Hi, we need a robot of our own. It's a heavy six-axis jointed arm that stands on the floor, for our handling and grinding experiments and for the labs and plants that run test cells with us. That comes to about 30 a year. It has to carry 60 kg with the load's centre 100 mm in front of the tool face, 2 m out from the base's turning axis, with the tool face anywhere from half a metre to two metres up. The base should turn 300°. Speeds: at least 80°/s at the base and in the wrist, 50°/s in the two big arm joints. It should come back to a point within 0.5 mm.

What it meets is fixed. The tool face is ISO 9409-1-100-6-M8. The cells have four M20 floor anchors on 660 by 820 mm. Our cabinet takes 380 V three-phase and gives six servo outputs on a 180 V DC link, plus 24 V and two stop channels. The crane lifts one tonne with its tackle, so keep the arm under 900 kg. The halls are indoors, with grinding dust. If the power goes, nothing may sink. At switch-on it must know where it stands without a homing run, and if the control runs wild it has to end against something that holds. Our technicians will have it open a lot, so they must reach what wears and what is wired without taking the arm apart.

Aim for 45,000 euros to build, without the cabinet, and tooling that 60 arms can pay off. We have a general machine shop with sheet metal, welding and assembly. Around us are foundries, forges, moulders, gear cutters, spring makers, heat treaters, grinders, board makers and the usual catalogue houses.

---

**1. What 60 kg asks of each joint**

I set the shoulder 900 mm high and 195 mm ahead of the waist axis, with 935 mm to the elbow, 1,280 mm to the wrist and 200 mm to the tool face.

- Elbow, forearm level: 60 × 9.81 × 1.58 = 930 N·m. Wrist and hand, an estimated 39 kg, and the neck's outer part, 2.5 kg, add about 515, so 1,450 N·m standing.
- Roll, hand bent square: the hand sits 138 mm to one side, so 60 × 9.81 × √(0.138² + 0.30²) = 194 N·m, about 215 with the hand's own weight.
- Waist: the arm stretched out has an estimated 615 kg·m², of which the load makes 60 × 2.47² = 366. A peak of 1,500 N·m gives 2.4 rad/s², and full speed in 0.6 s.

**2. Keeping the elbow's motor off the elbow**

A reducer in the elbow has 1,450 N·m to hold before it moves anything. The largest strain-wave unit I use bears about 1,530 at peak, which leaves little to accelerate with, and it would hang with its motor at the end of the lower arm. I put a ball screw low in front of the body instead. It lifts a crank on the shoulder shaft, and a tie rod takes the motion up to the forearm. Arm, rod, crank and forearm form a parallelogram of 935 by 210 mm.

This helps the shoulder too, since the forearm's load acts on it as if hung at the elbow pivot. The price is that the elbow motor sets the forearm's angle to the floor, and the two ranges depend on each other. Forearm droop less arm lean must stay between -40° and 52°.

**3. Two screws from one recipe**

Both arm joints use a 32 × 10 ball screw behind an 18:54 toothed belt and a 5 N·m motor. Thrust is 5 × 3 × 2π / 0.010 × 0.9 = 8.5 kN. Without the belt it would be 2.8 kN, and the elbow needs 1,450 / 0.177 = 8.2 kN with the forearm 10° up. At 60°/s the elbow motor runs 0.2 × 1.05 / 0.010 × 3 = 63 turns a second, 3,770 rpm, under its 4,000. The motor's current is limited, so that the belt pulls 645 N at peak; it bears 700.

Both screws use the same thrust bearings, stem caps, motors and stools, and six of their eight pivots share one pin and bearing. That keeps cost down at 30 a year. The tie rod sees up to 3,100 / (0.21 × cos 49°) = 22.5 kN, so its two ends get roller bearings. Skirts cover the screws against dust, and on the elbow a square tube runs up into the skirt.

**4. Balancing without ballast**

At 50° forward the shoulder holds about 158 × 9.81 × 0.716 = 1,110 N·m, and 1,240 with the lower arm. Its screw's lever has shrunk to 87 mm there, which gives 8.5 × 87 = 740 N·m. A counterweight for the rest and some margin, 730 N·m on a 0.3 m tail, weighs 730 / (9.81 × 0.3 × sin 50°) = 324 kg and breaks the 900 kg limit.

A 7 kN gas traction spring has a 93 mm lever there and gives 650 N·m. A coil spring adds about 75. The screw keeps roughly 515. The gas spring's lever changes sign near upright, so it also helps when the arm leans back.

**5. A waist without backlash**

A spur ring of 400 mm with 0.1 mm of play moves the tool by 0.1 / 200 × 2,370 = 1.2 mm. I use a 160:1 strain-wave unit, and a crossed-roller ring of 240 × 400 mm carries all weight and moment. The motor hangs inside the column and the drum.

Switches mark the last 25° each way, where the stop relay allows 30°/s instead of 85. That cuts the energy of an overrun to an eighth. The brake's 10 × 160 = 1,600 N·m stops the stretched arm and the rotor, 630 kg·m², from 85°/s in 630 × 1.48² / 3,200 = 0.43 rad, or 25°; from 90°/s it would need 28. The time it takes to close comes on top: it must be measured, and the end zones widened to suit. At 165.3° a polyurethane sleeve on a 40 mm pin meets a block on the column.

**6. Wrist motors near the elbow**

Each wrist motor with brake and resolver weighs about 6.5 kg. Three at the wrist would cost the elbow 20 × 9.81 × 1.28 = 250 N·m. They sit on the gear case at the forearm's rear and drive through a tube, a tube inside it and a shaft inside that. No cable then passes a wrist joint. Roll and bend have 2:1 belts and 100:1 units, turn a 100:1 unit alone.

The hand lies beside the wrist, so it can fold back along the neck. That offset is part of the roll load in 1.

**7. Materials and processes at 30 a year**

- Drum, column and turntable: grey iron, sand-cast. Weight low down does no harm, and wooden patterns suit the tooling budget where dies would not.
- Body and neck: ductile iron, sand-cast, for the screw and wrist loads.
- Lower arm, forearm, gear case, wrist and hand housings: A356, sand-cast. In iron they would weigh 2.6 times as much. Two webs close the box between the lower arm's cheeks.
- Stems and yokes: S355, milled. Crank: laser-cut cheeks, welded to a tube, then bored so that its pivots lie true. Elbow bracket: laser-cut ears, welded to a milled fork.
- Pins and shafts: 42CrMo4, turned. Inner wrist shafts: bought ground shafting.
- Hatches and rear box: laser-cut sheet, bent where needed.
- Castings need draft, 3 mm of stock on machined faces, and tooling holes for clamping.

**8. Bought parts and wiring**

Bought: motors, 24 V brakes, geared resolvers, reducers, screws, belts, mitre gears, bearings, buffers and springs with their eyes, except the coil spring, which is wound to drawing.

Power and signals enter by two plugs of different size, which cannot be swapped. Two slack hoses follow the waist to the rear box. Looms then run through the lower arm's near cheek and over the elbow to a terminal block in the gear case.

**9. Order of assembly**

1. Weld the frame; bolt on drum and column.
2. Lower in the waist drive; fit slewing ring, turntable and body.
3. Build both screw drives on the bench and hang them on their trunnions.
4. Bring in lower arm and crank, and push the shoulder shaft through.
5. Build wrist and forearm aside, hoist the forearm into the fork, and fit stubs and tie rod.
6. Fit gas spring, rear box and locked coil strut; wire; test brakes; set zeros.

For service, a 240 × 88 mm window in the gear case opens onto pulleys, coupling and terminals. The arm belts lie under screwed lids. The waist motor comes out downward, which needs the crane. With its adapter and wave generator it is 373 mm long, so the frame goes onto four stands of 450 mm. Each is an 80 × 80 × 5 mm steel tube welded between two plates of 240 × 160 × 15 mm, with a hole in each plate 80 mm beside the tube's middle. The crane sets the arm aside, the lower plates go onto the floor anchors with 65 mm sleeves under the nuts, and the frame is bolted to the upper ones with M20 screws. Even with the whole 7.4 kN on one stand, 80 mm off its middle, the tube bears only 23 MPa. Nobody reaches under until all eight holes are bolted and the body is lashed to the frame, since the waist turns freely without its motor.

**10. Check against the brief**

- 60 kg, 100 mm out: met by calculation at shoulder and roll, not yet shown at the elbow. Elbow 1,450 N·m against 1,500 at 10° up; shoulder 515 against 740 at 50° forward; roll 215 against 240. The elbow's margin is too close for an estimated wrist, since 4 kg more would use it up, so wrist and hand must be weighed before release.
- Reach 2 m: met, 2.37 m.
- Height 0.5 to 2 m: met by calculation. With the arm 50° forward, 0.5 m up at 2 m out lies √(1.09² + 1.00²) = 1.48 m from the elbow, and the tool face reaches √(1.48² + 0.14²) = 1.49, but only with the hand in line with the neck. That sets the neck's length: 130 mm less would reach 1.36 and get no lower than 0.69 m. It costs the elbow 99 × 9.81 × 0.13 = 126 N·m, and 25 more for the weight of neck and shafts. At the top the tool face reaches 2.03 m with the hand beside the neck.
- Base turn 300°: met, 330°.
- Speeds: met by the gearing. Waist 85°/s, arm joints 60, wrist 90 or more. The elbow's 60 counts against the floor, and the arm motors give peak torque at top speed only in short moves.
- Return within 0.5 mm: to be tested.
- Mass under 900 kg: met on an estimate of 750 kg; to be weighed.
- Tool face: met, six M8 on 100 mm with a 63 mm pilot. Anchors: met, 22 mm holes for M20 on 660 × 820 mm. Cabinet: open. Its six outputs, 24 V and two stop channels are used as given, but it must also feed and read the resolvers, read the switches and release each brake; the buyer must say whether it can.
- No sinking: met while the belts are whole, missed if one breaks. An elbow brake holds 10 × 3 × 628 = 18.8 kN at the screw against 8.2. It holds through the belt, so a broken belt is not covered. Each ball screw must get a brake of its own, sized to catch the falling arm, and a sensor that closes it when the belt fails, which the motor's resolver can't notice, at the cost of room behind the belt lids; whether roll and bend need the same is to be worked out.
- Position at switch-on: met. Roll needs most, 200 motor turns of the resolver's 256.
- Overrun: to be tested at waist, shoulder and elbow, which end on buffers; missed in the wrist, whose three axes have no stops. Each must get a buffered stop, to be sized for its motor's peak and the swinging load, which costs roll and turn part of their full circle.
- Dust: to be tested.
- Access to belts and terminals: met in the gear case, and at the elbow's screw once its new brake is off. With brake and belt off nothing holds an arm joint, so it must be made fast before its belt lid is opened. The shoulder's belt lies inside the rear box, in front of the partition that carries the terminals, so access there is to be tested.
- Cost and tooling: not costed; parts, work and patterns must be priced against 45,000 euros and 60 arms before release. Sand castings, shared drive parts and catalogue units serve them.

Weak spots that stay open: the waist reducer has only 2% over its peak, and the brake's 1,600 N·m exceeds that, so its maker must approve it for emergency stops. The coil spring works at about 570 MPa, close to its fatigue limit, so its maker must confirm it. The wrist reducers at full rating run above their torque for full life, so constant heavy work will wear them sooner; their life is to be worked out from the cells' work cycles, which the buyer has yet to name.

The model that follows doesn't have the screw brakes with their belt sensors, the answer on roll and bend, or the wrist stops yet. These hold up its release, and so do the weighing of wrist and hand and the pricing; the stands must be ready before the first waist motor is changed.

design.py (build123d, millimetres) builds the pieces and their assembly, and ends with product, the parts list, where each made piece names the folder of its shop programs. Its other words: bodies: what moves as one, the first standing still; joins: how the copies of a body hold; joints: a tree, each at 0 in the pose drawn; loops: pins that close a linkage; couples: gears, screws, belts and cables; springs: their two ends; cables: drawn only; order: each copy with the way it comes from, and how far; show: about six seconds of the product at work; stands: false if it is held, hung or bolted down; mounted: what a wall, door or bench holds; yearly: how many are made in a year; spec: the ratings, loads, sizes and flows of such a product; turn: leaves its place by turning; drives: what moves each axis; tools: tool points with their payload; tolerances: datums, sizes and fits that matter, by piece. Part 1 of 7:

FILE: design.py
"""Six-axis jointed-arm robot for 60 kg: ball screws work the arms, three shafts in the forearm work the wrist."""

import math
from functools import cache

from build123d import *


def circle_of(pcd, count, start=0):
    """Points evenly spaced on a pitch circle."""
    return [polar(pcd / 2, start + 360 * k / count) for k in range(count)]


def corners_of(x, y):
    return [(x, y), (-x, y), (-x, -y), (x, -y)]


def polar(radius, angle):
    return (radius * math.cos(math.radians(angle)), radius * math.sin(math.radians(angle)))


# Axes
BASE_TURN = -8
SHOULDER_X, SHOULDER_Z = -195, 900
ARM_LENGTH, ARM_LEAN = 935, 22
FORE_LENGTH, FORE_DROOP = 1280, 21
CRANK_LENGTH, CRANK_DROOP = 210, 18
CRANK_LEVER, TAIL_LEVER = 200, 175
HAND_OFFSET, TOOL_REACH = 138, 200
DRAFT = 1
STOCK = 3  # on machined faces of castings

# Metric screws: pitch, clearance hole, counterbore, cap head, hexagon key
PITCH = {3: 0.5, 4: 0.7, 5: 0.8, 6: 1, 8: 1.25, 10: 1.5, 12: 1.75, 16: 2}
TAP_DRILL = {3: 2.5, 4: 3.3, 5: 4.2, 6: 5, 8: 6.8, 10: 8.5, 12: 10.2, 16: 14}
CLEARANCE = {3: 3.4, 4: 4.5, 5: 5.5, 6: 6.6, 8: 9, 10: 11, 12: 13.5, 16: 17.5}
COUNTERBORE = {4: 8, 5: 10, 6: 11, 8: 15, 10: 18, 12: 20}
CAP_HEAD = {3: 5.5, 4: 7, 5: 8.5, 6: 10, 8: 13, 10: 16, 12: 18, 16: 24}
HEX_KEY = {3: 2.5, 4: 3, 5: 4, 6: 5, 8: 6, 10: 8, 12: 10, 16: 14}
BUTTON_HEAD = {3: 5.7, 4: 7.6, 5: 9.5, 6: 10.5, 8: 14}
LEAD_IN = 0.5
SLIP, WIDE_SLIP = 0.04, 0.2  # a pilot's or sliding fit's clearance, off the shaft; that of the column's pilot in the drum and the motors' slots
CENTRING = 0.02  # the clearance of each of the four ground pilots between the waist reducer's two splines, which so lie in line within 0.04
PRESS, LIGHT_PRESS, DRIVE_FIT = 0.025, 0.012, 0.045  # interference of a bearing's ring, of a small one's, and of a pin
CLAMP_HOLE, CLAMP_SINK = 5.5, (13.5, 7)  # tooling holes in the castings
FITTING_THREAD, GLAND_THREAD, SWITCH_THREAD, NIPPLE_THREAD, GROMMET_HOLE = 32, 16, 12, 6, 32

# Bearings: bore, outside, width
PIVOT_BEARING = (25, 52, 18)  # a screw's pivot takes 7.8 kN at peak on two rows of balls, 14 kN static; the tie rod's 23 on rollers, 34 static
THRUST_BEARING = (25, 62, 36.5)  # two steep tapered rollers, face to face, each 38 kN with Y 0.72: 1100 million turns under the 6.4 kN of the full load
SHAFT_BEARING = (20, 47, 14)
SHOULDER_BEARING = (70, 100, 20)
CRANK_BEARING = (70, 90, 15)
ELBOW_BEARING = (50, 80, 20)
NECK_BEARING = (70, 100, 16)
PINION_BEARING = (20, 42, 12)
TUBE_BEARING = (20, 32, 7)
CROSS_BEARING = (10, 26, 8)
STEADY_BEARING = (20, 37, 9)
SEAL_RING, SEAL_SHEET, ELBOW_SEAL = 98, 0.3, (60, 72, 8)  # they keep the grease in the tapered bearings
CUP_WIDTH, CAGE, CAGE_ROOM = 0.78, 2.5, 4  # a tapered bearing's cup, in parts of its width; how far the cage stands out behind it, and the room left for that
SHOULDER_ABUTMENT, ELBOW_ABUTMENT, THRUST_ABUTMENT = (76, 93), (56, 72), (32, 53)  # the shaft's and the housing's shoulders, which leave that room between them
BEARING_FLOAT = 0.5  # each way, for the ball screws' plain ends and the quills
CIRCLIP = {12: (11.5, 1), 20: (19, 1.2), 42: (44.5, 1.75), 52: (55, 2), 90: (92.1, 2)}  # groove and thickness: DIN 471 on shafts to 20, DIN 472 in bores, light series SB for 90

# Base frame
FRAME_WIDTH, FRAME_LENGTH, FRAME_HEIGHT = 900, 920, 80
RUNNER_WIDTH, RUNNER_WALL, RUNNER_CORNER = 200, 10, 15
RUNNER_X = (FRAME_WIDTH - RUNNER_WIDTH) / 2
PLATE_WIDTH, PLATE_THICK, PLATE_HOLE = FRAME_WIDTH - 2 * RUNNER_WIDTH, 25, 360
PLATE_Z = FRAME_HEIGHT - PLATE_THICK
CROSS_WIDTH, CROSS_HEIGHT, CROSS_WALL, CROSS_CORNER = 100, 50, 4, 6
ANCHOR_Y, ANCHOR_HOLE = 410, 22
ANCHOR_X, SPARE_X = -20, 55  # from a runner's middle, outward
CRUSH_TUBE_D, CRUSH_TUBE_WALL = 38, 8  # in the runners, under the anchors' nuts
RUNNER_HOLES = [(x, y) for x in (ANCHOR_X, SPARE_X) for y in (ANCHOR_Y, -ANCHOR_Y)]
LIFTING_HOLES = corners_of(215, 335)  # M16, for DIN 580 eye bolts

# Drum and column; heights of the drum from the frame's top
DRUM_D, DRUM_FOOT_D, DRUM_FOOT, LEDGE = 650, 630, 12, 145
STEP_D, DRUM_HEIGHT = 480, 290
IRON_WALL, DRUM_MOUTH, DRUM_FLANGE, DRUM_DECK = 14, 390, 28, 25
DRUM_BOLTS = circle_of(440, 8, 22.5)
LEDGE_HOLES = [polar(258, angle) for angle in (-140, -133)]  # M8, for the user's cable clamp
COLUMN_D, COLUMN_Z, COLUMN_HEIGHT = 320, FRAME_HEIGHT + DRUM_HEIGHT, 182
COLUMN_PILOT, COLUMN_FLANGE, SPIGOT = 230, 28, 4
COLUMN_BOLTS, COLUMN_CLAMPS = circle_of(270, 12, 15), circle_of(270, 4, 35)  # in both its ends
SOCKET_Y, SOCKET_Z, SOCKET_DEPTH, SOCKET_WINDOW, SOCKET_PLATE = 330, 74, 52, (238, 66), (260, 100, 4)
SOCKET_PLATE_SCREWS, SOCKET_EARTH = corners_of(120, 40), (24, 27)
SOCKET_X, SOCKET_CUTOUTS, SOCKET_SCREWS = (72, -48), [(65, 35), (112, 35)], [corners_of(41.5, 16), corners_of(65, 16)]  # industrial plugs: size 10 B for power, 24 B for signals
PLUG_SCREWS = [(middle + x, y) for middle, pattern in zip(SOCKET_X, SOCKET_SCREWS) for x, y in pattern]

# Cable post
POST_X, POST_D, POST_WALL, POST_TOP, POST_HEAD = 281, 57, 3, 430, (64, 3)
POST_FOOT, POST_SCREWS, POST_HOLE = (66, 110, 6), [(0, 42), (0, -42)], 44
POST_PAD = LEDGE + 3
POST_BUSH = (34, 40)  # one at each end of the post keeps the trunk cables off the edges
POST_Z = FRAME_HEIGHT + POST_PAD
HOSE_BOX, HOSE_BOX_WALL, HOSE_BOX_CORNER, HOSE_BOX_START = (182, 50, 50), 3, 4, 248  # the elbow drive stays clear of it to 168 degrees each way
HOSE_X, TRUNK_D, TRUNK_PITCH = (350, 398), 11, 12  # two cables run side by side in each hose, and turn in the box on three diameters

# Waist: slewing ring and strain-wave unit
RING_Z, RING_BORE, RING_SPLIT, RING_D, RING_HEIGHT, RING_RISE = COLUMN_Z + COLUMN_HEIGHT, 240, 318, 400, 40, 2
RING_INNER_BOLTS, RING_OUTER_BOLTS = COLUMN_BOLTS, circle_of(365, 12)
WAIST_PILOT, WAIST_FLANGE_D, WAIST_FLANGE, WAIST_BELOW, WAIST_OUTPUT_D, WAIST_NOSE = 160, 190, 18, 56, 124, 40
WAIST_FLANGE_BOLTS, WAIST_OUTPUT_BOLTS, ADAPTER_BOLTS = circle_of(175, 12, 15), circle_of(84, 8), circle_of(142, 6)
ADAPTER_D, ADAPTER_THICK, ADAPTER_PILOT = 156, 25, 125  # the wave generator passes the pilot, and so comes out with its motor
ADAPTER_SPIGOT, ADAPTER_GROOVE, WAIST_SEAL, WAIST_CAM_Z = 7, (121.8, 2, 4.7), (28, 47, 7), (-47, -20)  # an O-ring and a lip seal shut the reducer's grease room below
GREASE_ANGLES, GREASE_Z, GREASE_R, GREASE_PIPE = (30, 150), 12, 36, (10, 90)  # fresh grease comes in by one pipe through the column's wall, and the old leaves by the other
RING_PILOT, NOSE_SEAT = 8, 6  # the turntable's recesses, which centre it on the ring and the reducer's cup in it

# The waist's switches look up at a cam under the turntable's rim, and are set from outside
# The middle one trips past either end of the range. The outer two mark the last 25 degrees, which is what the brake needs from full speed: there the stop relay allows 30 degrees a second
WAIST_RANGE, WAIST_TRIP, WAIST_ZONE, SWITCH_R, SWITCH_GAP, SWITCH_SIDE = 165, 165.2, 140, 178, 2, 90
CAM_HALF, CAM_R, CAM_THICK, CAM_SEAT = 180 - WAIST_TRIP, (168, 218), 3, 1
CAM_SCREWS = [polar(213, SWITCH_SIDE - 180 + angle) for angle in (-10, 10)]
WAIST_SWITCHES = [polar(SWITCH_R, side * (WAIST_TRIP - WAIST_ZONE)) for side in (0, 1, -1)]
SEAT_X, SWITCH_PLATE_DROP, SWITCH_PLATE_THICK, SWITCH_PLATE_BOLT_Y = 153, 28, 15, 22
SWITCH_PLATE = [(SEAT_X, 53), (143, 88), (172, 94), (192, 40)]  # half its outline
COLUMN_GLAND_Z = 45

# The waist's stop: a buffer on a pin under the turntable's lug meets a block on the column at 165.3 degrees each way, and has 12 to give. Pin, block and bolts bear 100 kN
STOP_R, STOP_PIN, STOP_PIN_CORE, STOP_PIN_SUNK, WAIST_BUFFER = 255, 40, 30, 76, (96, 56)
STOP_BLOCK, STOP_DROP, STOP_PAD, STOP_BOSS = [(SEAT_X, 70), (175, 70), (175, 30), (194, 30), (212, 16.7), (280, 16.7)], (9, 59), 144, (120, 42)  # half its outline; its top and bottom under the column's
STOP_HEIGHT, STOP_ROOT, COLUMN_PARTING = STOP_DROP[1] - STOP_DROP[0], 11, COLUMN_HEIGHT - STOP_DROP[1] - 8
STOP_BOLTS, STOP_DOWELS, STOP_DOWEL = corners_of(54, 12.5), [(17, 0), (-17, 0)], (16, 40)

# Turntable
TABLE_D, TABLE_BOTTOM, TABLE_TOP = 438, 552, 650
TABLE_SKIRT, TABLE_CLAMPS = 11, circle_of(270, 4, 30)
DECK_BOTTOM, DECK_TOP = RING_Z + RING_RISE + RING_HEIGHT, 625
DECK, BRIDGE_X, RECESS_CORNER = DECK_TOP - DECK_BOTTOM, -170, 16  # the deck and a bridge behind the lug take the moment of the elbow screw's thrust
LUG_X, LUG_HALF = -300, 50
EAR_BOLTS = [(-270, 578), (-270, 628), (-240, 603)]
EAR_DOWELS, EAR_DOWEL = [(-246, 573), (-246, 631)], (12, 40)  # they carry the elbow screw's thrust
EAR_THICK, EAR_BACK, EAR_FRONT, EAR_NOSE, EAR_Z = 25, -225, -288, -354, (482, 555, 646)  # the ears reach over the stop block, and end above the hose box and behind the stem
EAR_BROW_R, EAR_THROAT_R = 80, 20
EAR_SWITCH = (-337, 531)  # in the far ear; the skirt's end passes it with the forearm 56 degrees down
CABLE_PLATE_X, CABLE_PLATE_END, CABLE_PLATE_Z, CABLE_PLATE_THICK = -220, -215, (560, 645), 3
CABLE_PLATE_HOLE, CABLE_PLATE_PORT = (-188, 590), (-138, 620)

# Body
FOOT_D, FOOT_TOP, FOOT_PLAY, FOOT_BAND = 390, 647, 0.2, 105
FOOT_BOLTS = [polar(165, side * angle) for side in (1, -1) for angle in (45, 75, 105, 135)]
FOOT_DOWELS, DOWEL, DOWEL_SUNK = [(0, 135), (0, -135)], (10, 24), 11
WALL_IN, WALL_OUT, HUB_R, HUB_HALF, PAD_HALF = 55, 71, 62, 72, 92
BODY_OUTLINE = [(-150, 640), (-150, 668), (-40, 698), (-6, 808), (-52, 829), (-195, 842), (-185, 958), (-10, 905), (60, 898), (258, 898), (295, 826), (424, 826), (424, 645), (405, 597),
                (235, 597), (235, 655), (180, 655), (180, 640)]
HOUSING, HOUSING_HALF, ROOF_Z = [(-70, 850), (-20, 850), (0, 820), (302, 820), (267, 886), (-70, 886)], 81, (883, 898)  # the upper step, and the roof over it
HOUSING_ROOM = [(10, 836), (315, 836), (315, 871), (10, 871)]
LEDGES = [((-2, 175), (766, 781), 87), ((-20, 240), (674, 689), 87), ((16, 32), (680, 830), 79), ((255, 310), (786, 801), 87)]  # on both walls: from and to in x and z, and how far from the middle
ANCHOR_FRAME, ANCHOR_FRAME_Y = [(282, 786), (366, 786), (366, 680), (384, 680), (384, 801), (282, 801)], 102  # round the balancers' rear ends
SHELF = ((222, 388), LEDGES[1][1], 120)
GUSSET_X, GUSSET_THICK, GUSSET = 80, 16, [(645, 165), (656, 165), (684, 87)]  # half its outline: height, and how far from the middle
REAR_X, SILL_Z, REAR_COVER, REAR_COVER_Z, REAR_COVER_SCREWS = 420, 672, (168, 138, 2), 739, corners_of(70, 63)  # the shoulder's drive goes in under it
ROOF_HOLE, LOOM_HOLE, LOOM_BUSH, LOOM_CLIP, LOOM_CLIP_D = 20, (331, 717), (44, 50), (140, 718), 30  # over the stem's nipple; the cables' way through the near wall and along it
THROAT, THROAT_R = BODY_OUTLINE[3:5], 32  # the round end of the window in which the yoke's pins swing
NECK_WEB = [(-45, 0), (85, 0), (85, 60), (-45, 60)]  # it joins the walls over the throat, and is measured from the seat of the shoulder's buffer
BUMP_LEAN, BUMP, BUMP_STUD = 50.8, (55, 35), (10, 16)  # the yoke meets that buffer with the arm so far forward, and has 7 to give
BODY_PAD = [(298, 792), (378, 792), (378, 745), (418, 745), (418, 824), (298, 824)]
BOX_SEATS = [((350, 818), (170, 40)), ((408, 790), (44, 72))]  # milled on it: centre and size
BODY_BEAM = [(237, 599), (237, 662), (398, 662), (398, 599)]
BEAM_COVERS, BEAM_COVER, BEAM_COVER_SCREWS = [(279, 630), (356, 630)], (76, 56, 2), [(28, -21), (-28, 21)]
BEAM_POCKET = (52, 26, 24)  # under each cover
BODY_SWITCHES = [(86, 750), (181, 800), (-21, 722)]  # the skirt's end passes them with the arm 15 (home, where the forearm is free) and 50.5 degrees forward, and 20.5 back
HUB_WAIST_R, HUB_WAIST_HALF, HUB_RELIEF = 51, 27, [(-275, 795), (-275, 880), (-110, 880), (-110, 795)]  # the screw's end swings up into it
ANCHOR, ANCHOR_D, ANCHOR_BOSS_D, ANCHOR_FACE = (385, 725), 30, 58, 104

# Rear box
BOX_SHEET, BOX_TOP, BOX_REAR, BOX_STEP = 3, 1090, 558, (478, 1018)
BOX_FRONT, BOX_BOTTOM, BOX_HEEL, BOX_NOTCH = 292, 757, 434, (389, 801)
BOX_SCREWS = [(316, 811), (372, 811), (404, 775)]
BULKHEAD_X, BULKHEAD_Z, CHANNEL_LEG = 400, (830, 1065), 24  # it shuts the terminals and the board off from the belt case's open bay
BULKHEAD_SEAL = (20, 174, 30)
BULKHEAD_SCREWS, LID_SCREWS = [(416, 900), (416, 1030)], [(334, 1074), (520, 1074)]
HOSE_PORTS, BOX_PORT = [(519, -45), (519, 45)], (356, 852)
CLIPS, CLIP_WALL, CLIP_WIDTH = [((306, 1050), -20, 7), ((345, 1027), -40, 7)], 2, 12  # cable clips inside the near side: centre, slope, bore
BULKHEAD_EARTH = (38, -28)
BOARD_SIZE, BOARD_Z, BOARD_POSTS, BOARD_GAP = (140, 110, 1.6), 995, corners_of(64, 49), 12
BOARD_INLET, BOARD_BRAKES, BOARD_LIMITS, BOARD_SWITCHES = (-26, 46), (-30, -46), (14, 0), [(52, y) for y in range(-36, 37, 12)]
STRIP_SIZE, STRIP_FOOT, STRIP_SCREWS, STRIP_Y, STRIP_Z = (86, 30, 24), 4, [(39, 0), (-39, 0)], 44, 915  # terminal blocks
STRIP_ROW, POWER_POLES, SIGNAL_POLES = 70, 10, 20  # on each of three decks

# Small pivots: all eight have one size of bearing, and the screws' six one pin; measured outward from the face that carries the pin
PIN_D, PIN_PILOT, PIN_HEAD_D, PIN_HEAD, PIN_SPACER, PIN_GAP, PIN_SHOULDER = 25, 10, 32, 5, 5.5, 3, 46
PIN_TOP = PIN_SPACER + PIVOT_BEARING[2]
ROD_STUB, ROD_STUB_COLLAR, ROD_STUB_CAP = (50, 30), (66, 5), 7  # the tie rod's stand on a pressed pilot and a wide collar, whose gap of 1 to the eye keeps the grease in
CRANK_STUB_D, CRANK_STUB_COLLAR, CRANK_STUB_THREAD = 40, 60, 22
CRANK_STUB_TAIL, CRANK_STUB_PITCH, CRANK_STUB_RELIEF, CRANK_STUB_NUT = 11, 1.5, (37.7, 3), (58, 9)  # a KM8 locknut behind the cheek draws the collar tight, so that the stub can't work out

# Screw drives, about their trunnions: z along the screw, the motor toward -x
ELBOW_TRUNNION, SHOULDER_TRUNNION_X = (SHOULDER_X - CRANK_LEVER, 500), 215
SHOULDER_BELT, ELBOW_BELT, WRIST_BELT = 258.4, 170.1, 169.4  # centres for belts of 700, 525 and 475
SMALL_TEETH, SCREW_TEETH, WRIST_TEETH, BELT_PITCH, BELT_MARGIN = 18, 54, 36, 5, 2
ARM_PULLEY, WRIST_PULLEY = 29, 24  # widths. A 5MGT belt of 25 bears 700 N: an arm motor pulls 350 N rated and 645 at peak; a wrist motor 215 on a 5M belt of 20 that bears 355
CASE_TOP, CASE_DEPTH, CASE_ROOF, CASE_HALF, CASE_HEEL, CASE_ROOM, CASE_LID, CASE_DISC_D = -63, 44, 8, 52, 60, 46, 2, 146
CASE_CORNER = 40  # the elbow's case swings up to the hose box
BELT_Z = CASE_TOP - 14
SLACKEN, TIGHTEN = 5, 2  # how far each belt's motor slides in its slots
STEM_SIDE, STEM_HALF, STEM_STEP, STEM_TOP, STEM_CAP = 75, 47, 17, 124, 8
STEM_FACE = STEM_TOP - 0.3  # the thrust bearing stands proud of it, so that the cap clamps the bearing
STEM_BOLTS, STEM_CAP_SCREWS, STOOL_BOLTS = corners_of(26, 26), corners_of(28, 28), corners_of(26, 26)
STEM_WINDOW, STEM_WINDOW_Z = (40, 40, 22), 64  # onto the locknut; a black plug shuts it
SCREW_D, SCREW_LEAD, SCREW_TOPS, BEARING_PROUD = 32, 10, (476, 410), 3
# A sleeve round the elbow's ball nut meets its stem with the forearm 56.6 degrees down, and takes the forearm's whole energy past screw and bearing;
# one at each screw's end meets the nut with the arm 22.7 back or the forearm 13.4 up, when the brake has had time to bite. Bore, outside and lengths
BUFFER, END_BUFFER, END_BUFFER_LENGTHS, SCREW_STOP = (49, 66, 72), (32.2, 44), (38, 16), (46, 10)
NUT_D, NUT_FLANGE_D, NUT_FLANGE, NUT_LENGTH, NUT_RING = 50, 80, 12, 72, 10  # DIN 69051
YOKE_BOLTS, NUT_RING_SCREWS, NUT_PORT = circle_of(65, 4, 45), circle_of(65, 2), 157.5
NUT_BOLTS = YOKE_BOLTS + NUT_RING_SCREWS
SKIRT, SKIRT_WALL, SKIRT_CORNER, SKIRT_END = (140, 90), 3, 7, -235
YOKE_Z, YOKE_HALF, YOKE_BOSS_D, YOKE_BORE, TUBE_PLAY, SPIGOT_CORNER = (-50, -25, 30, 42), 71, 44, 48, 0.6, 5
SKIRT_SCREWS, HOOD_SCREW, YOKE_SINK, YOKE_SLOT = [(-45, -38), (45, -38)], (0, 36), 13, (80, 13.5, 9)
GREASE_HOLE_Y, GREASE_HOLE_D = 27, 16  # in the skirt, for the gun
STOOL_D, STOOL_WAIST, STOOL_HEIGHT, STOOL_PILOT, STOOL_SEAT = 150, 128, 75, 46, 6
RATING_PLATE_ARC = 40

# The elbow's drive is a telescope: a tube on its stem runs up into the skirt over the whole range, and the hood covers the screw's end even with the buffer crushed
STEM_TUBE, STEM_TUBE_WALL, STEM_CORNER, STEM_TUBE_TOP, ELBOW_SKIRT_END, HOOD_TOP = 80, 2, 4, 238, -250, 165
TUBE_WINDOW, TUBE_WINDOW_Z, ELBOW_SKIRT_SCREWS = (38, 50), 75, [(-55, -38), (55, -38)]
STEM_TUBE_SCREWS, TUBE_NOTCH, TUBE_NIPPLE_HOLE = [(24, 28), (24, -28)], (56, 73), 13
ELBOW_RISE, ELBOW_SHORT = 20, 60  # its trunnion and its thrust bearing lie so much nearer to the belt than the shoulder's
CARRIER_SIDE, CARRIER_Z, CARRIER_PILOT, YOKE_POCKET = 65, (-110, -14), (54, 5), (88, 84, 8)  # the nut hangs in the tube on a carrier, and the tube's end rises into the yoke
NUT_WAY, NUT_WAY_D, YOKE_NIPPLE_Z = (-27.5, 12), 5, 10  # grease goes from the yoke's front down the carrier to the nut
# It swings on two pins inside its stem, on a fork that reaches in from behind and straddles the screw: 86 MPa in the fork and 26 in its bushes at peak
FORK_ROUNDS, FORK_BAR_X, FORK_WIDTH, FORK_GAP, FORK_CROTCH = [(*ELBOW_TRUNNION, 22), (-311, 488, 3), (-311, 510, 3)], -346, 52, 26, 18
FORK_WAY, FORK_WAY_Z, FORK_BUSH, FORK_PIN_ROOT, FORK_PIN_LENGTH = (63, FORK_WIDTH + 0.4, 6), -16.5, (25, 28, 12), (30, 11), 24
FORK_PIN_D = FORK_BUSH[0] - DRIVE_FIT - SLIP  # the thin bush closes by its whole interference as it is pressed in
HOME_Z, HOME_REACH, HOLDER_Y, HOLDER_THICK = 168, 12, 20, 10  # a switch on the tube's front, which the skirt's end passes with the forearm 10 degrees down
HOLDER, HOLDER_SCREWS = [(0, 22), (6, 22), (6, 10), (22, 10)], (16, -16)  # half its outline

# Motors, from the flange's face; the shaft points to -z
MOTOR_D, MOTOR_FLANGE_D, MOTOR_FLANGE, MOTOR_PILOT = 72, 112, 12, 60
ARM_MOTOR, WRIST_MOTOR = 200, 170
MOTOR_SHAFT_D, MOTOR_SHAFT, FLAT = 14, 30, 1
MOTOR_PIN, MOTOR_PIN_Z = (5, 28), -17  # across the shaft
REAR_SHAFT_D, BRAKE_KEY = 12, (4, 4, 20)
MOTOR_BOLTS, BRAKE_SCREWS = circle_of(98, 4, 45), circle_of(62, 4, 45)
CUP_FLANGE, CUP_NECK_D, CUP_D, CUP_SEAT = 8, 68, 60, -31  # the bend motor's outer bearing
BRAKE_D, BRAKE_LENGTH, CAN_D, CAN_LENGTH, CAN_FLANGE = 84, 32, 52, 78, 4

# Lower arm: z from shoulder to elbow, x to the rear
ARM_ROUNDS = [(-15, ARM_LENGTH, 80), (0, -TAIL_LEVER, 66), (112, -53, 22)]
ARM_HALF, FORK_HALF, ARM_FACE, LAND_HALF = 140, 102, 141, 100
ARM_RIM, ARM_WALL, ARM_BOX_WALL, FRONT_WALL, REAR_WALL = 12, 10, 11.5, (390, 570), (355, 545)
# Two webs shut the box, so that the cheeks can't scissor as the waist starts and stops; the looms and the core pass them by a window at each cheek
ARM_WEBS, WEB_WAIST, WEB_WINDOW, WEB_ROOT_R, FORK_ROOT_R = (402, 533), 9, (80, 50, 20), 5, 25
SHAFT_D, SHAFT_BORE, SHAFT_HEAD_D, SHAFT_HEAD, SHAFT_END = 70, 38, 80, 5, 156
CLEVIS, CLEVIS_Y, CLEVIS_GAP, CLEVIS_PIN, CLEVIS_HEAD = (110, -53), -120, 19, 20, (40, 4)
CLEVIS_BUSH_D, CLEVIS_EYE_D, CLEVIS_RELIEF, CLEVIS_SCREW = 24, 36, 1.6, (-15, 0)  # the pin is hardened and greased, and a screw through its head keeps it from turning in the arm
CLEVIS_CUT_D, CLEVIS_CUT = 125, (CLEVIS[0] + 40, CLEVIS[1] - 8)
FOOT_PORT, TOP_PORT = (-5, -76), (-16, 815)
ARM_CLIP_D, ARM_CLIP_RUN, ARM_CLIP_SLOPES = 24, 44, (26, -90)  # a clip beside each port keeps the looms in the near cheek, off the crank and the gear case
HAND_HOLE, HAND_HOLE_D, HAND_COVER_D, HAND_COVER_EDGE = (-28, 178), 56, 112, -68
HAND_COVER, ARM_EARTH = (-48, 178), (-15, 215)
HAND_COVER_SCREWS = [(-48, 222), (-48, 134)]
ELBOW_CAP_D, ELBOW_CAP, ELBOW_CAP_SCREWS = 112, 4, circle_of(96, 6)
TAIL_CAP_D, TAIL_CAP, TAIL_CAP_FLOOR, TAIL_MOUTH = 124, 8, 3, 58
TAIL_CAP_SCREWS, STUD = circle_of(100, 3), polar(50, 66)
SPRING_Y, SPRING_D, SPRING_WIRE, SPRING_FREE, SPRING_COILS = -182, 58, 8, 590, 36
EYE_PIN, EYE_WIDTH, EYE_SHANK, SEAT_THICK, GUIDE_D, GUIDE_TUBE_D, GUIDE_TUBE, GUIDE_ROD = 20, 16, 42, 4, 20, 38, 240, 350
GUIDE_BORE, GUIDE_DEPTH = 20.25, 230
GUIDE_SLOT, GUIDE_PIN = (25, 195, 6.5), (6, 28)  # the pin in the slot keeps the strut together
GUIDE_HOLES = (340, 308)  # that pin's, and one for a loose pin that locks the strut with the arm 13 degrees back, so that its eyes come off freely

# Crank and tie rod
CRANK_Y, CRANK_THICK, CRANK_HUB_R, CRANK_END_R, CRANK_SPACER = YOKE_HALF + PIN_GAP, 25, 58, 35, 6.5
CRANK_BOSS_R, CRANK_HEEL_X, CRANK_WINDOW = 32, -62, [(-152, -51, 6), (-80, -27, 16)]  # the window parts the near cheek into a link and the strut below it
CRANK_BRIDGE, BRIDGE_D, BRIDGE_WALL, BRIDGE_LAND = polar(106, 100), 57, 10, 8  # a tube over the hub brings the far cheek's half of the torque to the rod, at 52 MPa at peak
CRANK_CLAMPS = {-1: [CRANK_BRIDGE, (-30, -62)], 1: [CRANK_BRIDGE, (-75, -22)]}  # tooling holes in each cheek; the first vents the bridge too
ROD_Y = CRANK_Y + CRANK_THICK
ROD_DEPTH, ROD_WIDTH, ROD_WALL, ROD_CORNER, ROD_EYE_D = 50, 30, 4, 6, 76
# The forearm's droop less the arm's lean stays between -40 and 52 degrees: there a buffer on the far crank meets the cheek's rim, over a rib
CRANK_BUFFER, BUFFER_RIBS, BUFFER_RIB = polar(129, 196.5), (92, -92), 10
BUFFER_ROOT_D, PIN_BUFFER = 40, (25, 40, 28)  # its pin's root is pressed right through the crank
# A vane on that crank leaves a switch in the cheek 5 degrees sooner, and one in the body with the forearm 10.5 degrees up
VANE_R, VANE, VANE_SWITCH_R = 92, (-56, 26), 80
CHEEK_SWITCH, VANE_SWITCH = polar(VANE_SWITCH_R, -30), polar(VANE_SWITCH_R, -5.5)

# Forearm: x from the elbow to the rear
FORE_TIP, FORE_REAR = -740, 75
FORE_TIP_SIZE, FORE_REAR_SIZE = (128, 128), (148, 170)  # width, depth
FORE_WALL, FORE_CORNER, STUB_PILOT, STUB_GAP = 8, 10, 30, 15
ROD_PIN = polar(CRANK_LENGTH, 180 + CRANK_DROOP - FORE_DROOP)
ROD_WALL_THICK, ROD_WALL_RUN, ROD_WEB, ROD_WEB_HOLE = 20, (40, 100), 14, 66  # at the tie rod's boss the walls swell, and a web joins them
NECK_D, NECK_END, NECK_FLANGE_D, NECK_FLANGE = 100, -1165, 124, 12
NECK_SEAT, NECK_CAP, NECK_SEAL_D, NECK_BORE, NECK_ROOM, NECK_TAIL = 88, 12, 80, 50, 84, -634
NECK_CAP_SCREWS, NECK_BOLTS = circle_of(112, 4, 45), circle_of(112, 8, 22.5)

# Gear case and what it holds: z along the forearm to the rear, x downward
GEAR_CASE_REAR, GEAR_COVER, GEAR_FLOOR, GEAR_WALL = 235, 15, 15, 12
GEAR_CASE_X, GEAR_CASE_HALF, GEAR_CASE_CHAMFER = (-115, 258), 93, 22
GEAR_CASE_BOLTS, GEAR_CASE_DOWELS, DOWEL_SLOT = corners_of(66, 58), [(72, 28), (-72, -28)], 12  # the second dowel lies in a slot that points at the first
GEAR_COVER_SCREWS = [(x, side * 87) for x in (-80, 20, 125, 225) for side in (1, -1)] + [(-109, 0), (252, 0)]
GEAR_PORT, GEAR_CLAMPS = (85, -46), [(78, 0), (-78, 0)]
GEAR_GLANDS = [(-70, 46), (54, 46), (68, 68), (82, 46), (96, 68), (124, 68)]  # turn motor, bend resolver, bend motor, turn resolver, roll motor, roll resolver
# Two guards hang from the cover, one each side of the belts. The far one carries the terminal block, facing the service hatch; the looms pass under the belts in two clips
GUARD_X, GUARD_LENGTH, GUARD_Y, GUARD_DEPTH, GUARD_SHEET, GUARD_SCREWS = 62, 88, 34, 104, 2, [(26, 16), (-26, 16)]
GUARD_STRIP_DROP, GUARD_CLIP_DROP, WRIST_CLIP, FLOOR_CLIP_X = 63, 75, 26, 88
SPARE_THREAD = (75, -83)  # beside the forearm, for the user's cable clip; a screw blanks it
COUPLING_HUB, COUPLING_SCREW_X = 13, 11
GEAR_EARTH = (-12, 62)
GEAR_DOWELS, GEAR_DOWEL, GEAR_DOWEL_SUNK = [(-30, 87), (175, -87)], (5, 24), 10  # they keep the turn motor in line with its shaft
SERVICE, SERVICE_SIZE, SERVICE_WINDOW = (85, 174), (268, 112, 4), (240, 88)  # in the far wall: the terminals, all four pulleys and the coupling lie behind it
SERVICE_SCREWS = [(x, side * 49.5) for x in (-127, 0, 127) for side in (1, -1)]
HATCH, HATCH_SIZE, HATCH_WINDOW, HATCH_SCREWS = (102, 122), (98, 50, 4), (64, 30), corners_of(41, 17)
TOP_HATCH_Z, TOP_HATCH_SIZE, TOP_HATCH_WINDOW, TOP_HATCH_SCREWS = 155, (150, 130, 3), (84, 84), corners_of(56, 54)
UNIT_FLANGE_D, UNIT_FLANGE, UNIT_D, UNIT_LENGTH, UNIT_PILOT = 142, 25, 118, 35, 66  # size 32 hollow strain-wave units
UNIT_FLANGE_SCREWS, UNIT_BOLTS = circle_of(131, 12, 15), circle_of(98, 16, 11.25)
ROLL_FLANGE_D, ROLL_FLANGE, ROLL_BORE, ROLL_END, ROLL_KEY = 114, 12, 34, -826, (14, 9, 100)  # DIN 6885 key
ROLL_KEYWAY, ROLL_SCREWS = (5.5, 3.8), (-778, -802)  # depths in tube and neck; two set screws on the key take out its play
ROLL_BELT_Z, BEND_BELT_Z, HUB = 134, 180, 14
BEND_TUBE, TURN_SHAFT_D, BUSH_D, BUSH_LENGTH, COUPLING = (20, 13), 10, 14, 10, (206, 246)
STEADIES, STEADY_D = (510, 992), 12.7  # sleeves on the turn shaft, loose in the bend tube's drawn bore, that keep it from whirling

# Wrist and hand, each about the point where its axes meet
WRIST_D, WRIST_MOUTH, WRIST_ROOM, WRIST_COVER = 142, 64, 116, 7
WRIST_FAR, WRIST_NECK = 45, FORE_LENGTH + NECK_END
HAND_D, HAND_END, HAND_NEAR = 116, 135, HAND_OFFSET - WRIST_FAR - UNIT_LENGTH - UNIT_FLANGE
WEB, WRIST_FLOOR, WRIST_PILOT, HAND_PILOT = (59, 76), 10, 96, 40
HAND_BEARING_GAP = 12  # between the hand shaft's two bearings
ZERO_HOLE = (4, 5)  # a pair across each wrist joint takes a two-pin gauge at zero
WRIST_COVER_SCREWS = circle_of(129, 6, 30)
BIG_MITRE, SMALL_MITRE = (1.5, 40, 10), (1.25, 20, 6)  # module, teeth, face
BIG_HUB, SMALL_HUB = (28, 44), 26  # distances from the apex
TURN_UNIT_D, TURN_UNIT_PILOT, TURN_UNIT_DEPTH, TURN_UNIT_FLANGE, TURN_UNIT_LENGTH, TURN_OUTPUT_D = 110, 86, 22, 16, 38, 68  # size 25 unit
TURN_UNIT_SCREWS, TURN_OUTPUT_BOLTS = circle_of(99, 8, 22.5), circle_of(42, 6)
TURN_DOWEL_AT, TURN_DOWEL = polar(21, 30), (5, 16)  # clocks the tool flange
TOOL_D, TOOL_PILOT, TOOL_BOLTS, TOOL_DOWEL = 125, 63, circle_of(100, 6, 30), (50, 0)  # ISO 9409-1-100-6-M8

LOW, HIGH = (Align.CENTER, Align.CENTER, Align.MIN), (Align.CENTER, Align.CENTER, Align.MAX)
FLIP, REARWARD, FORWARD, NEAR, FAR = Rot(180, 0, 0), Rot(0, 90, 0), Rot(0, -90, 0), Rot(90, 0, 0), Rot(-90, 0, 0)


# Sketches and features that many pieces share

def up(z):
    return Pos(0, 0, z)


def spots(pattern, z=0, down=False, frame=Location()):
    """A place at each point of a pattern, looking up or down."""
    return [frame * Pos(x, y, z) * (FLIP if down else Location()) for x, y in pattern]


def flank(pattern, y):
    """A place at each (x, z) on the side face at y, looking outward."""
    return [Pos(x, y, z) * (NEAR if y < 0 else FAR) for x, z in pattern]


def flanks(pattern, half):
    return flank(pattern, -half) + flank(pattern, half)


def whole(half):
    """An outline from the corners on one side of the x axis."""
    return [*half, *((x, -y) for x, y in half[::-1])]


def shifted(pattern, by):
    return [(x + by[0], y + by[1]) for x, y in pattern]


def section(*corners):
    """Half the section of a round piece from corners (diameter, z); a third number chamfers the corner, or rounds it if negative."""
    points = [Vector(c[0] / 2, 0, c[1]) for c in corners]
    outline, rounds = [], []
    for k, (point, corner) in enumerate(zip(points, corners)):
        size = corner[2] if len(corner) > 2 else 0
        if size > 0:
            outline += [point + (other - point).normalized() * size for other in (points[k - 1], points[(k + 1) % len(points)])]
        else:
            outline.append(point)
            rounds += [(point, -size)] * (size < 0)
    face = Face(Wire.make_polygon(outline))
    for point, radius in rounds:
        face = face.fillet_2d(radius, [face.vertices().sort_by_distance(point)[0]])
    return face


def ring_section(inner, outer, z0, z1, edge=0.3):
    return section((inner, z0, edge), (outer, z0, edge), (outer, z1, edge), (inner, z1, edge))


def outline(points, radius=0, plane=Plane.XY):
    with BuildSketch() as sketch:
        Polygon(*points, align=None)
        if radius:
            fillet(sketch.vertices(), radius)
    return plane * upward(sketch.face())


def upward(face):
    return face if face.normal_at().Z > 0 else -face


def hull(rounds, grow=0, plane=Plane.XY):
    """The outline drawn taut round circles (x, y, radius), listed anticlockwise."""
    rounds = [(Vector(x, y), r + grow) for x, y, r in rounds]
    normals = []
    for (a, ra), (b, rb) in zip(rounds, rounds[1:] + rounds[:1]):
        normals.append(math.degrees(math.atan2((b - a).Y, (b - a).X) - math.acos((ra - rb) / (b - a).length)))
    edges = []
    for k, (centre, r) in enumerate(rounds):
        start, sweep, (following, rf) = normals[k - 1], (normals[k] - normals[k - 1]) % 360, rounds[(k + 1) % len(rounds)]
        arc = [centre + Vector(polar(r, start + sweep * t)) for t in (0, 0.5, 1)]
        edges += [Edge.make_three_point_arc(*arc), Edge.make_line(arc[2], following + Vector(polar(rf, normals[k])))]
    return plane * upward(Face(Wire(edges)))


def blended(face, radius):
    """An outline with every corner rounded where its edges don't run into each other."""
    edges = face.outer_wire().order_edges()
    corners = [edge @ 0 for before, edge in zip(edges[-1:] + edges[:-1], edges) if (before % 1).get_angle(edge % 0) > 5]
    return face.fillet_2d(radius, [face.vertices().sort_by_distance(corner)[0] for corner in corners])


def rounded(width, height, corner):
    with BuildSketch() as sketch:
        RectangleRounded(width, height, corner)
    return sketch.sketch


def tube_section(width, height, wall, corner):
    with BuildSketch() as sketch:
        RectangleRounded(width, height, corner)
        RectangleRounded(width - 2 * wall, height - 2 * wall, max(corner - wall, 0.1), mode=Mode.SUBTRACT)
    return sketch.sketch


@cache
def drafted(face, half, edge=0):
    """A cast shape on an outline in the XZ plane, drawn both ways from the parting, its edges rounded."""
    with BuildPart() as shape:
        extrude(FAR * face, half, dir=(0, 0, 1), taper=DRAFT)
        if edge:
            fillet(shape.faces().filter_by(Plane.XY).sort_by(SortBy.AREA)[0].edges(), edge)
        mirror(about=Plane.XY)
    return NEAR * shape.part


def drafted_ends(low, high):
    """A slab between two places along x, to give a casting's ends their draft."""
    return drafted(outline([(low, -200), (high, -200), (high, 200), (low, 200)], 0, Plane.XZ), 120)


def ledge(x, z, half):
    """A cast ledge or rib between two places along x and two along z."""
    return drafted(outline([(x[0], z[0]), (x[1], z[0]), (x[1], z[1]), (x[0], z[1])], 6, Plane.XZ), half, 2)


def near_half(shape):
    return shape.split(Plane.XZ)


def side_disc(centre, d):
    return Plane.XZ * Face(Wire.make_circle(d / 2)).moved(Pos(*centre))


def lean(height):
    """How much a cast diameter narrows over a height."""
    return 2 * height * math.tan(math.radians(DRAFT))


def bore(d, depth):
    Cylinder(d / 2, depth, align=HIGH, mode=Mode.SUBTRACT)


def seat(d, depth):
    """A bore with a lead-in."""
    add(Solid.revolve(section((0, 0), (d + 2 * LEAD_IN, 0), (d, -LEAD_IN), (d, -depth), (0, -depth)), 360, Axis.Z), mode=Mode.SUBTRACT)


def tapped(m, depth):
    """A blind thread, with the tap drill three pitches deeper."""
    bore(m, depth)
    bore(TAP_DRILL[m], depth + 3 * PITCH[m])


def counterbored(m, depth, sink):
    bore(CLEARANCE[m], depth)
    bore(COUNTERBORE[m], sink)


def countersunk(m, depth):
    """For an ISO 10642 head."""
    bore(CLEARANCE[m], depth)
    Cone(0, 1.12 * m, 1.12 * m, align=HIGH, mode=Mode.SUBTRACT)


def tooling_hole(depth, d=CLAMP_SINK[0]):
    """For a screw that holds a casting on the mill, its head sunk under the face that is cut."""
    sink = CLAMP_SINK[1]
    add(Solid.revolve(section((0, 0), (d, 0), (d, -sink), (CLAMP_HOLE, -sink - 0.3 * (d - CLAMP_HOLE)), (CLAMP_HOLE, -depth), (0, -depth)), 360, Axis.Z), mode=Mode.SUBTRACT)


def sliding(d, toward):
    """The length, width and middle of a slot in which a motor slides; toward is the way along x to its belt's other wheel."""
    return d + SLACKEN + TIGHTEN, d, toward * (SLACKEN - TIGHTEN) / 2


def belt_slot(d, depth, toward):
    length, width, middle = sliding(d, toward)
    with BuildSketch() as sketch:
        SlotOverall(length, width)
    add(Solid.extrude(Pos(middle, 0) * sketch.face(), (0, 0, -depth)), mode=Mode.SUBTRACT)


def circlip_groove(d, depth):
    """For a DIN 472 ring that lies on a bearing's face, this deep."""
    groove, thick = CIRCLIP[d]
    with Locations((0, 0, thick + 0.15 - depth)):
        bore(groove, thick + 0.15)


def skim(d, height=10):
    """Takes the stock off a cast face."""
    Cylinder(d / 2, height, align=LOW, mode=Mode.SUBTRACT)


def pivot_housing(top):
    """The seat of a small pivot's bearing, from a face at this height over the pin's own face."""
    seat(PIVOT_BEARING[1], top - PIN_SPACER)
    bore(PIN_SHOULDER, top)
    circlip_groove(PIVOT_BEARING[1], top - PIN_TOP)


def pivot_socket():
    seat(PIN_D, PIN_PILOT + 1)
    tapped(10, PIN_PILOT + 18.5)

def cross_hole(d, z):
    with Locations((0, 0, z)):
        Cylinder(d / 2, 200, rotation=(0, 90, 0), mode=Mode.SUBTRACT)


def keyseat(place, size):
    with BuildSketch() as sketch:
        SlotOverall(size[2], size[0])
    add(Solid.extrude(place * sketch.face(), Plane(place).z_dir * size[1]), mode=Mode.SUBTRACT)


def shaft_groove(d, z):
    """Corners of the groove for a DIN 471 ring that lies on a face at z, going up."""
    groove, thick = CIRCLIP[d]
    return [(d, z), (groove, z), (groove, z + thick + 0.1), (d, z + thick + 0.1)]


def shaft_flat(d, z0, z1, angle=0, depth=FLAT):
    with Locations(Rot(0, 0, angle) * Pos(d / 2 - depth, 0, z0)):
        Box(d, d, z1 - z0, align=(Align.MIN, Align.CENTER, Align.MIN), mode=Mode.SUBTRACT)


def radial(r, z, angle=0):
    """A place on a round face, looking outward."""
    return Rot(0, 0, angle) * Pos(r, 0, z) * REARWARD


# Base

def make_runner():
    with BuildPart() as runner:
        extrude(Plane.XZ * tube_section(RUNNER_WIDTH, FRAME_HEIGHT, RUNNER_WALL, RUNNER_CORNER), FRAME_LENGTH / 2, both=True)
        with Locations(spots(RUNNER_HOLES, FRAME_HEIGHT / 2)):
            bore(ANCHOR_HOLE, FRAME_HEIGHT)
    return runner.part


def make_crush_tube():
    with BuildPart() as tube:
        revolve(ring_section(CRUSH_TUBE_D - 2 * CRUSH_TUBE_WALL, CRUSH_TUBE_D, 0, FRAME_HEIGHT - 2 * RUNNER_WALL, 0), Axis.Z)
    return tube.part


def make_cross_tube():
    with BuildPart() as tube:
        extrude(Plane.YZ * tube_section(CROSS_WIDTH, CROSS_HEIGHT, CROSS_WALL, CROSS_CORNER), PLATE_WIDTH / 2, both=True)
    return tube.part


def make_base_plate():
    with BuildPart() as plate:
        Box(PLATE_WIDTH, FRAME_LENGTH, PLATE_THICK, align=LOW)
        with Locations((0, 0, PLATE_THICK)):
            bore(PLATE_HOLE, PLATE_THICK)  # with the robot hoisted, the waist motor comes out through it
        with Locations(spots(DRUM_BOLTS, PLATE_THICK)):
            bore(CLEARANCE[16], PLATE_THICK)
        with Locations(spots(LIFTING_HOLES, PLATE_THICK)):
            bore(16, PLATE_THICK)
    return plate.part


@cache
def drum_outside():
    top, pad = DRUM_HEIGHT - 2, COLUMN_D + 4
    with BuildPart() as drum:
        revolve(section((0, -STOCK), (DRUM_FOOT_D - lean(15), -STOCK), (DRUM_FOOT_D, DRUM_FOOT, -3), (DRUM_D, DRUM_FOOT), (DRUM_D - lean(LEDGE - DRUM_FOOT), LEDGE, -6), (STEP_D, LEDGE, -5),
                        (STEP_D - lean(top - LEDGE), top, -6), (pad + 4, top), (pad, DRUM_HEIGHT + STOCK), (0, DRUM_HEIGHT + STOCK)), Axis.Z)
        with BuildSketch(Plane.XY.offset(LEDGE - 4)):
            with Locations((POST_X, 0)):
                RectangleRounded(POST_FOOT[0] + 4, POST_FOOT[1] + 4, 10)
        extrude(amount=POST_PAD - LEDGE + 4, taper=5)
        with BuildSketch(Plane.XY.offset(DRUM_FOOT)):  # pad for the plugs
            with Locations((0, SOCKET_Y - SOCKET_DEPTH / 2)):
                RectangleRounded(SOCKET_PLATE[0] + 16, SOCKET_DEPTH, 5)
        extrude(amount=LEDGE - DRUM_FOOT - 12, taper=DRAFT)
    return drum.part


SOCKET_FACE = Pos(0, SOCKET_Y - lean(SOCKET_Z - DRUM_FOOT) / 2, SOCKET_Z) * Rot(DRAFT, 0, 0) * FAR


@cache
def drum_room():
    low, high, under = DRUM_D - 2 * IRON_WALL, STEP_D - 2 * IRON_WALL, DRUM_HEIGHT - DRUM_DECK
    mouth, roof = COLUMN_PILOT - 2 * STOCK, LEDGE - IRON_WALL
    with BuildPart() as room:
        revolve(section((0, -45), (DRUM_MOUTH - 8, -45), (DRUM_MOUTH, DRUM_FLANGE, -4), (low - 8, DRUM_FLANGE, -8), (low - 8, roof, -6), (high, roof, -8), (high - 5, under + 7, -8),
                        (COLUMN_D + 30, under + 7, -6), (COLUMN_D, under, -6), (mouth, under, -3), (mouth - 5, DRUM_HEIGHT + 40), (0, DRUM_HEIGHT + 40)), Axis.Z)
        extrude(SOCKET_FACE * rounded(*SOCKET_WINDOW, 10), -SOCKET_DEPTH)
        with Locations((POST_X, 0, roof - 5)):
            Cone(POST_HOLE / 2 + 1, POST_HOLE / 2, 45, align=LOW)
    return room.part


def make_drum():
    with BuildPart() as drum:
        add(drum_outside())
        add(drum_room(), mode=Mode.SUBTRACT)
        with Locations(FLIP):
            skim(DRUM_D)
        with Locations((0, 0, DRUM_HEIGHT)):
            skim(STEP_D)
            seat(COLUMN_PILOT, SPIGOT + 2)
        with Locations(spots(COLUMN_BOLTS, DRUM_HEIGHT)):
            bore(CLEARANCE[12], DRUM_DECK)
        with Locations(spots(COLUMN_CLAMPS, DRUM_HEIGHT)):
            tooling_hole(DRUM_DECK, 20)
        with Locations(spots(DRUM_BOLTS, down=True)):
            bore(16, DRUM_FLANGE + 1)
        with Locations(spots(shifted(POST_SCREWS, (POST_X, 0)), POST_PAD) + spots(LEDGE_HOLES, LEDGE)):
            bore(8, IRON_WALL + 4)
        with Locations(spots(SOCKET_PLATE_SCREWS, frame=SOCKET_FACE)):
            tapped(6, 14)
    return drum.part


def make_socket_plate():
    with BuildPart() as plate:
        with BuildSketch():
            RectangleRounded(*SOCKET_PLATE[:2], 4)
            for x, cutout in zip(SOCKET_X, SOCKET_CUTOUTS):
                with Locations((x, 0)):
                    RectangleRounded(*cutout, 2, mode=Mode.SUBTRACT)
            with Locations(PLUG_SCREWS):
                Circle(2, mode=Mode.SUBTRACT)
            with Locations(SOCKET_PLATE_SCREWS):
                Circle(CLEARANCE[6] / 2, mode=Mode.SUBTRACT)
            with Locations(SOCKET_EARTH):
                Circle(CLEARANCE[5] / 2, mode=Mode.SUBTRACT)
        extrude(amount=SOCKET_PLATE[2])
    return plate.part


@cache
def column_outside():
    top, parting = COLUMN_HEIGHT + STOCK, COLUMN_PARTING
    with BuildPart() as column:
        revolve(section((0, -SPIGOT - STOCK), (COLUMN_PILOT + 6, -SPIGOT - STOCK), (COLUMN_PILOT + 10, -STOCK), (COLUMN_D + 2 - lean(parting + STOCK), -STOCK), (COLUMN_D + 2, parting), (COLUMN_D + 2 - lean(top - parting), top, -3),
                        (RING_BORE + 10, top), (RING_BORE + 6, top + SPIGOT), (0, top + SPIGOT)), Axis.Z)
        with BuildSketch(Plane.XY.offset(parting)):  # the stop block's pad
            with Locations((SEAT_X + STOCK + 1 - 25, 0)):
                RectangleRounded(50, STOP_PAD + lean(top - parting), 5)
        extrude(amount=top - 6 - parting, taper=DRAFT)
    return column.part


@cache
def column_room():
    inner, mouth, throat, under = COLUMN_D - 2 * IRON_WALL, COLUMN_PILOT - 24, WAIST_PILOT - 2 * STOCK, COLUMN_HEIGHT - COLUMN_FLANGE
    with BuildPart() as room:
        revolve(section((0, -45), (mouth - 5, -45), (mouth, COLUMN_FLANGE, -4), (inner - 1, COLUMN_FLANGE, -5), (inner + 1, under, -5), (throat, under, -3), (throat - 5, COLUMN_HEIGHT + 45), (0, COLUMN_HEIGHT + 45)), Axis.Z)
        x, low = STOP_BOSS[0], under - STOP_BOSS[1]
        extrude(outline([(x, under + 20), (x, low), (inner / 2 + 10, low - 30), (inner / 2 + 10, under + 20)], 5, Plane.XZ), COLUMN_D / 2, both=True, mode=Mode.SUBTRACT)
    return room.part


STOP_SEAT, SWITCH_SEAT = up(COLUMN_HEIGHT - STOP_DROP[1]), Rot(0, 0, SWITCH_SIDE) * up(COLUMN_HEIGHT - SWITCH_PLATE_DROP)
GREASE_HOLES = [radial(COLUMN_D / 2 + 1, COLUMN_HEIGHT + SPIGOT - WAIST_BELOW - ADAPTER_THICK + GREASE_Z, angle) for angle in GREASE_ANGLES]
COLUMN_GLAND = radial(COLUMN_D / 2, COLUMN_GLAND_Z, SWITCH_SIDE)


def stop_holes(pattern, x=SEAT_X):
    """On a face at x, measured from the stop block's underside."""
    return [Pos(x, y, STOP_HEIGHT / 2 + z) * REARWARD for y, z in pattern]


def switch_plate_holes(x=SEAT_X):
    return [Pos(x, side * SWITCH_PLATE_BOLT_Y, SWITCH_PLATE_THICK / 2) * REARWARD for side in (1, -1)]


def make_column():
    with BuildPart() as column:
        add(column_outside())
        add(column_room(), mode=Mode.SUBTRACT)
        pilot, ring, top = COLUMN_PILOT - WIDE_SLIP, RING_BORE - CENTRING, COLUMN_HEIGHT
        revolve(section((0, -SPIGOT), (pilot, -SPIGOT, LEAD_IN), (pilot, 0), (COLUMN_D + 20, 0), (COLUMN_D + 20, -20), (0, -20)), Axis.Z, mode=Mode.SUBTRACT)
        revolve(section((0, top + SPIGOT), (ring, top + SPIGOT, LEAD_IN), (ring, top), (COLUMN_D + 20, top), (COLUMN_D + 20, top + 20), (0, top + 20)), Axis.Z, mode=Mode.SUBTRACT)
        with Locations(spots(COLUMN_BOLTS, down=True)):
            bore(12, COLUMN_FLANGE + 1)
        with Locations(spots(RING_INNER_BOLTS, top)):
            tapped(12, 22)
            bore(TAP_DRILL[12], COLUMN_FLANGE + 1)
        with Locations(spots(COLUMN_CLAMPS, top) + spots(COLUMN_CLAMPS, down=True)):
            tooling_hole(COLUMN_HEIGHT / 2)
        with Locations((0, 0, top + SPIGOT)):
            seat(WAIST_PILOT, COLUMN_FLANGE + 10)
            with Locations(WAIST_FLANGE_BOLTS):
                tapped(8, 16)
        for place, drop in ((STOP_SEAT, STOP_DROP[1]), (SWITCH_SEAT, SWITCH_PLATE_DROP)):
            with Locations(place * Pos(SEAT_X, 0)):
                Box(20, COLUMN_D, drop, align=(Align.MIN, Align.CENTER, Align.MIN), mode=Mode.SUBTRACT)
        with Locations([STOP_SEAT * place for place in stop_holes(STOP_BOLTS)]):
            tapped(16, 26)
        with Locations([STOP_SEAT * place for place in stop_holes(STOP_DOWELS)]):
            bore(STOP_DOWEL[0], STOP_DOWEL[1] / 2 + 1)
        with Locations([SWITCH_SEAT * place for place in switch_plate_holes()]):
            tapped(8, 19)
        with Locations(GREASE_HOLES):
            bore(GREASE_PIPE[0] + 2, 2 * IRON_WALL)
        with Locations(COLUMN_GLAND):
            bore(GLAND_THREAD, IRON_WALL + 2)
    return column.part


def stop_block_outline():
    with BuildSketch() as sketch:
        Polygon(*whole(STOP_BLOCK), align=None)
        fillet(sketch.vertices().filter_by(lambda v: SEAT_X < v.X < STOP_R and abs(v.Y) < STOP_BLOCK[0][1]), STOP_ROOT)
    return upward(sketch.face())


def make_stop_block():
    """Origin on the waist axis."""
    with BuildPart() as block:
        extrude(stop_block_outline(), STOP_HEIGHT)
        with Locations(stop_holes(STOP_BOLTS, STOP_BLOCK[1][0])):
            bore(CLEARANCE[16], STOP_BLOCK[1][0] - SEAT_X)
        with Locations([place * FLIP for place in stop_holes(STOP_DOWELS)]):
            bore(STOP_DOWEL[0], STOP_DOWEL[1] / 2 + 1)
    return block.part


def make_stop_pin():
    d, end = STOP_PIN + DRIVE_FIT, WAIST_BUFFER[1] + 2
    with BuildPart() as pin:
        revolve(section((0, -STOP_PIN_SUNK), (d, -STOP_PIN_SUNK, 1), (d, end, 1), (0, end)), Axis.Z)
    return pin.part
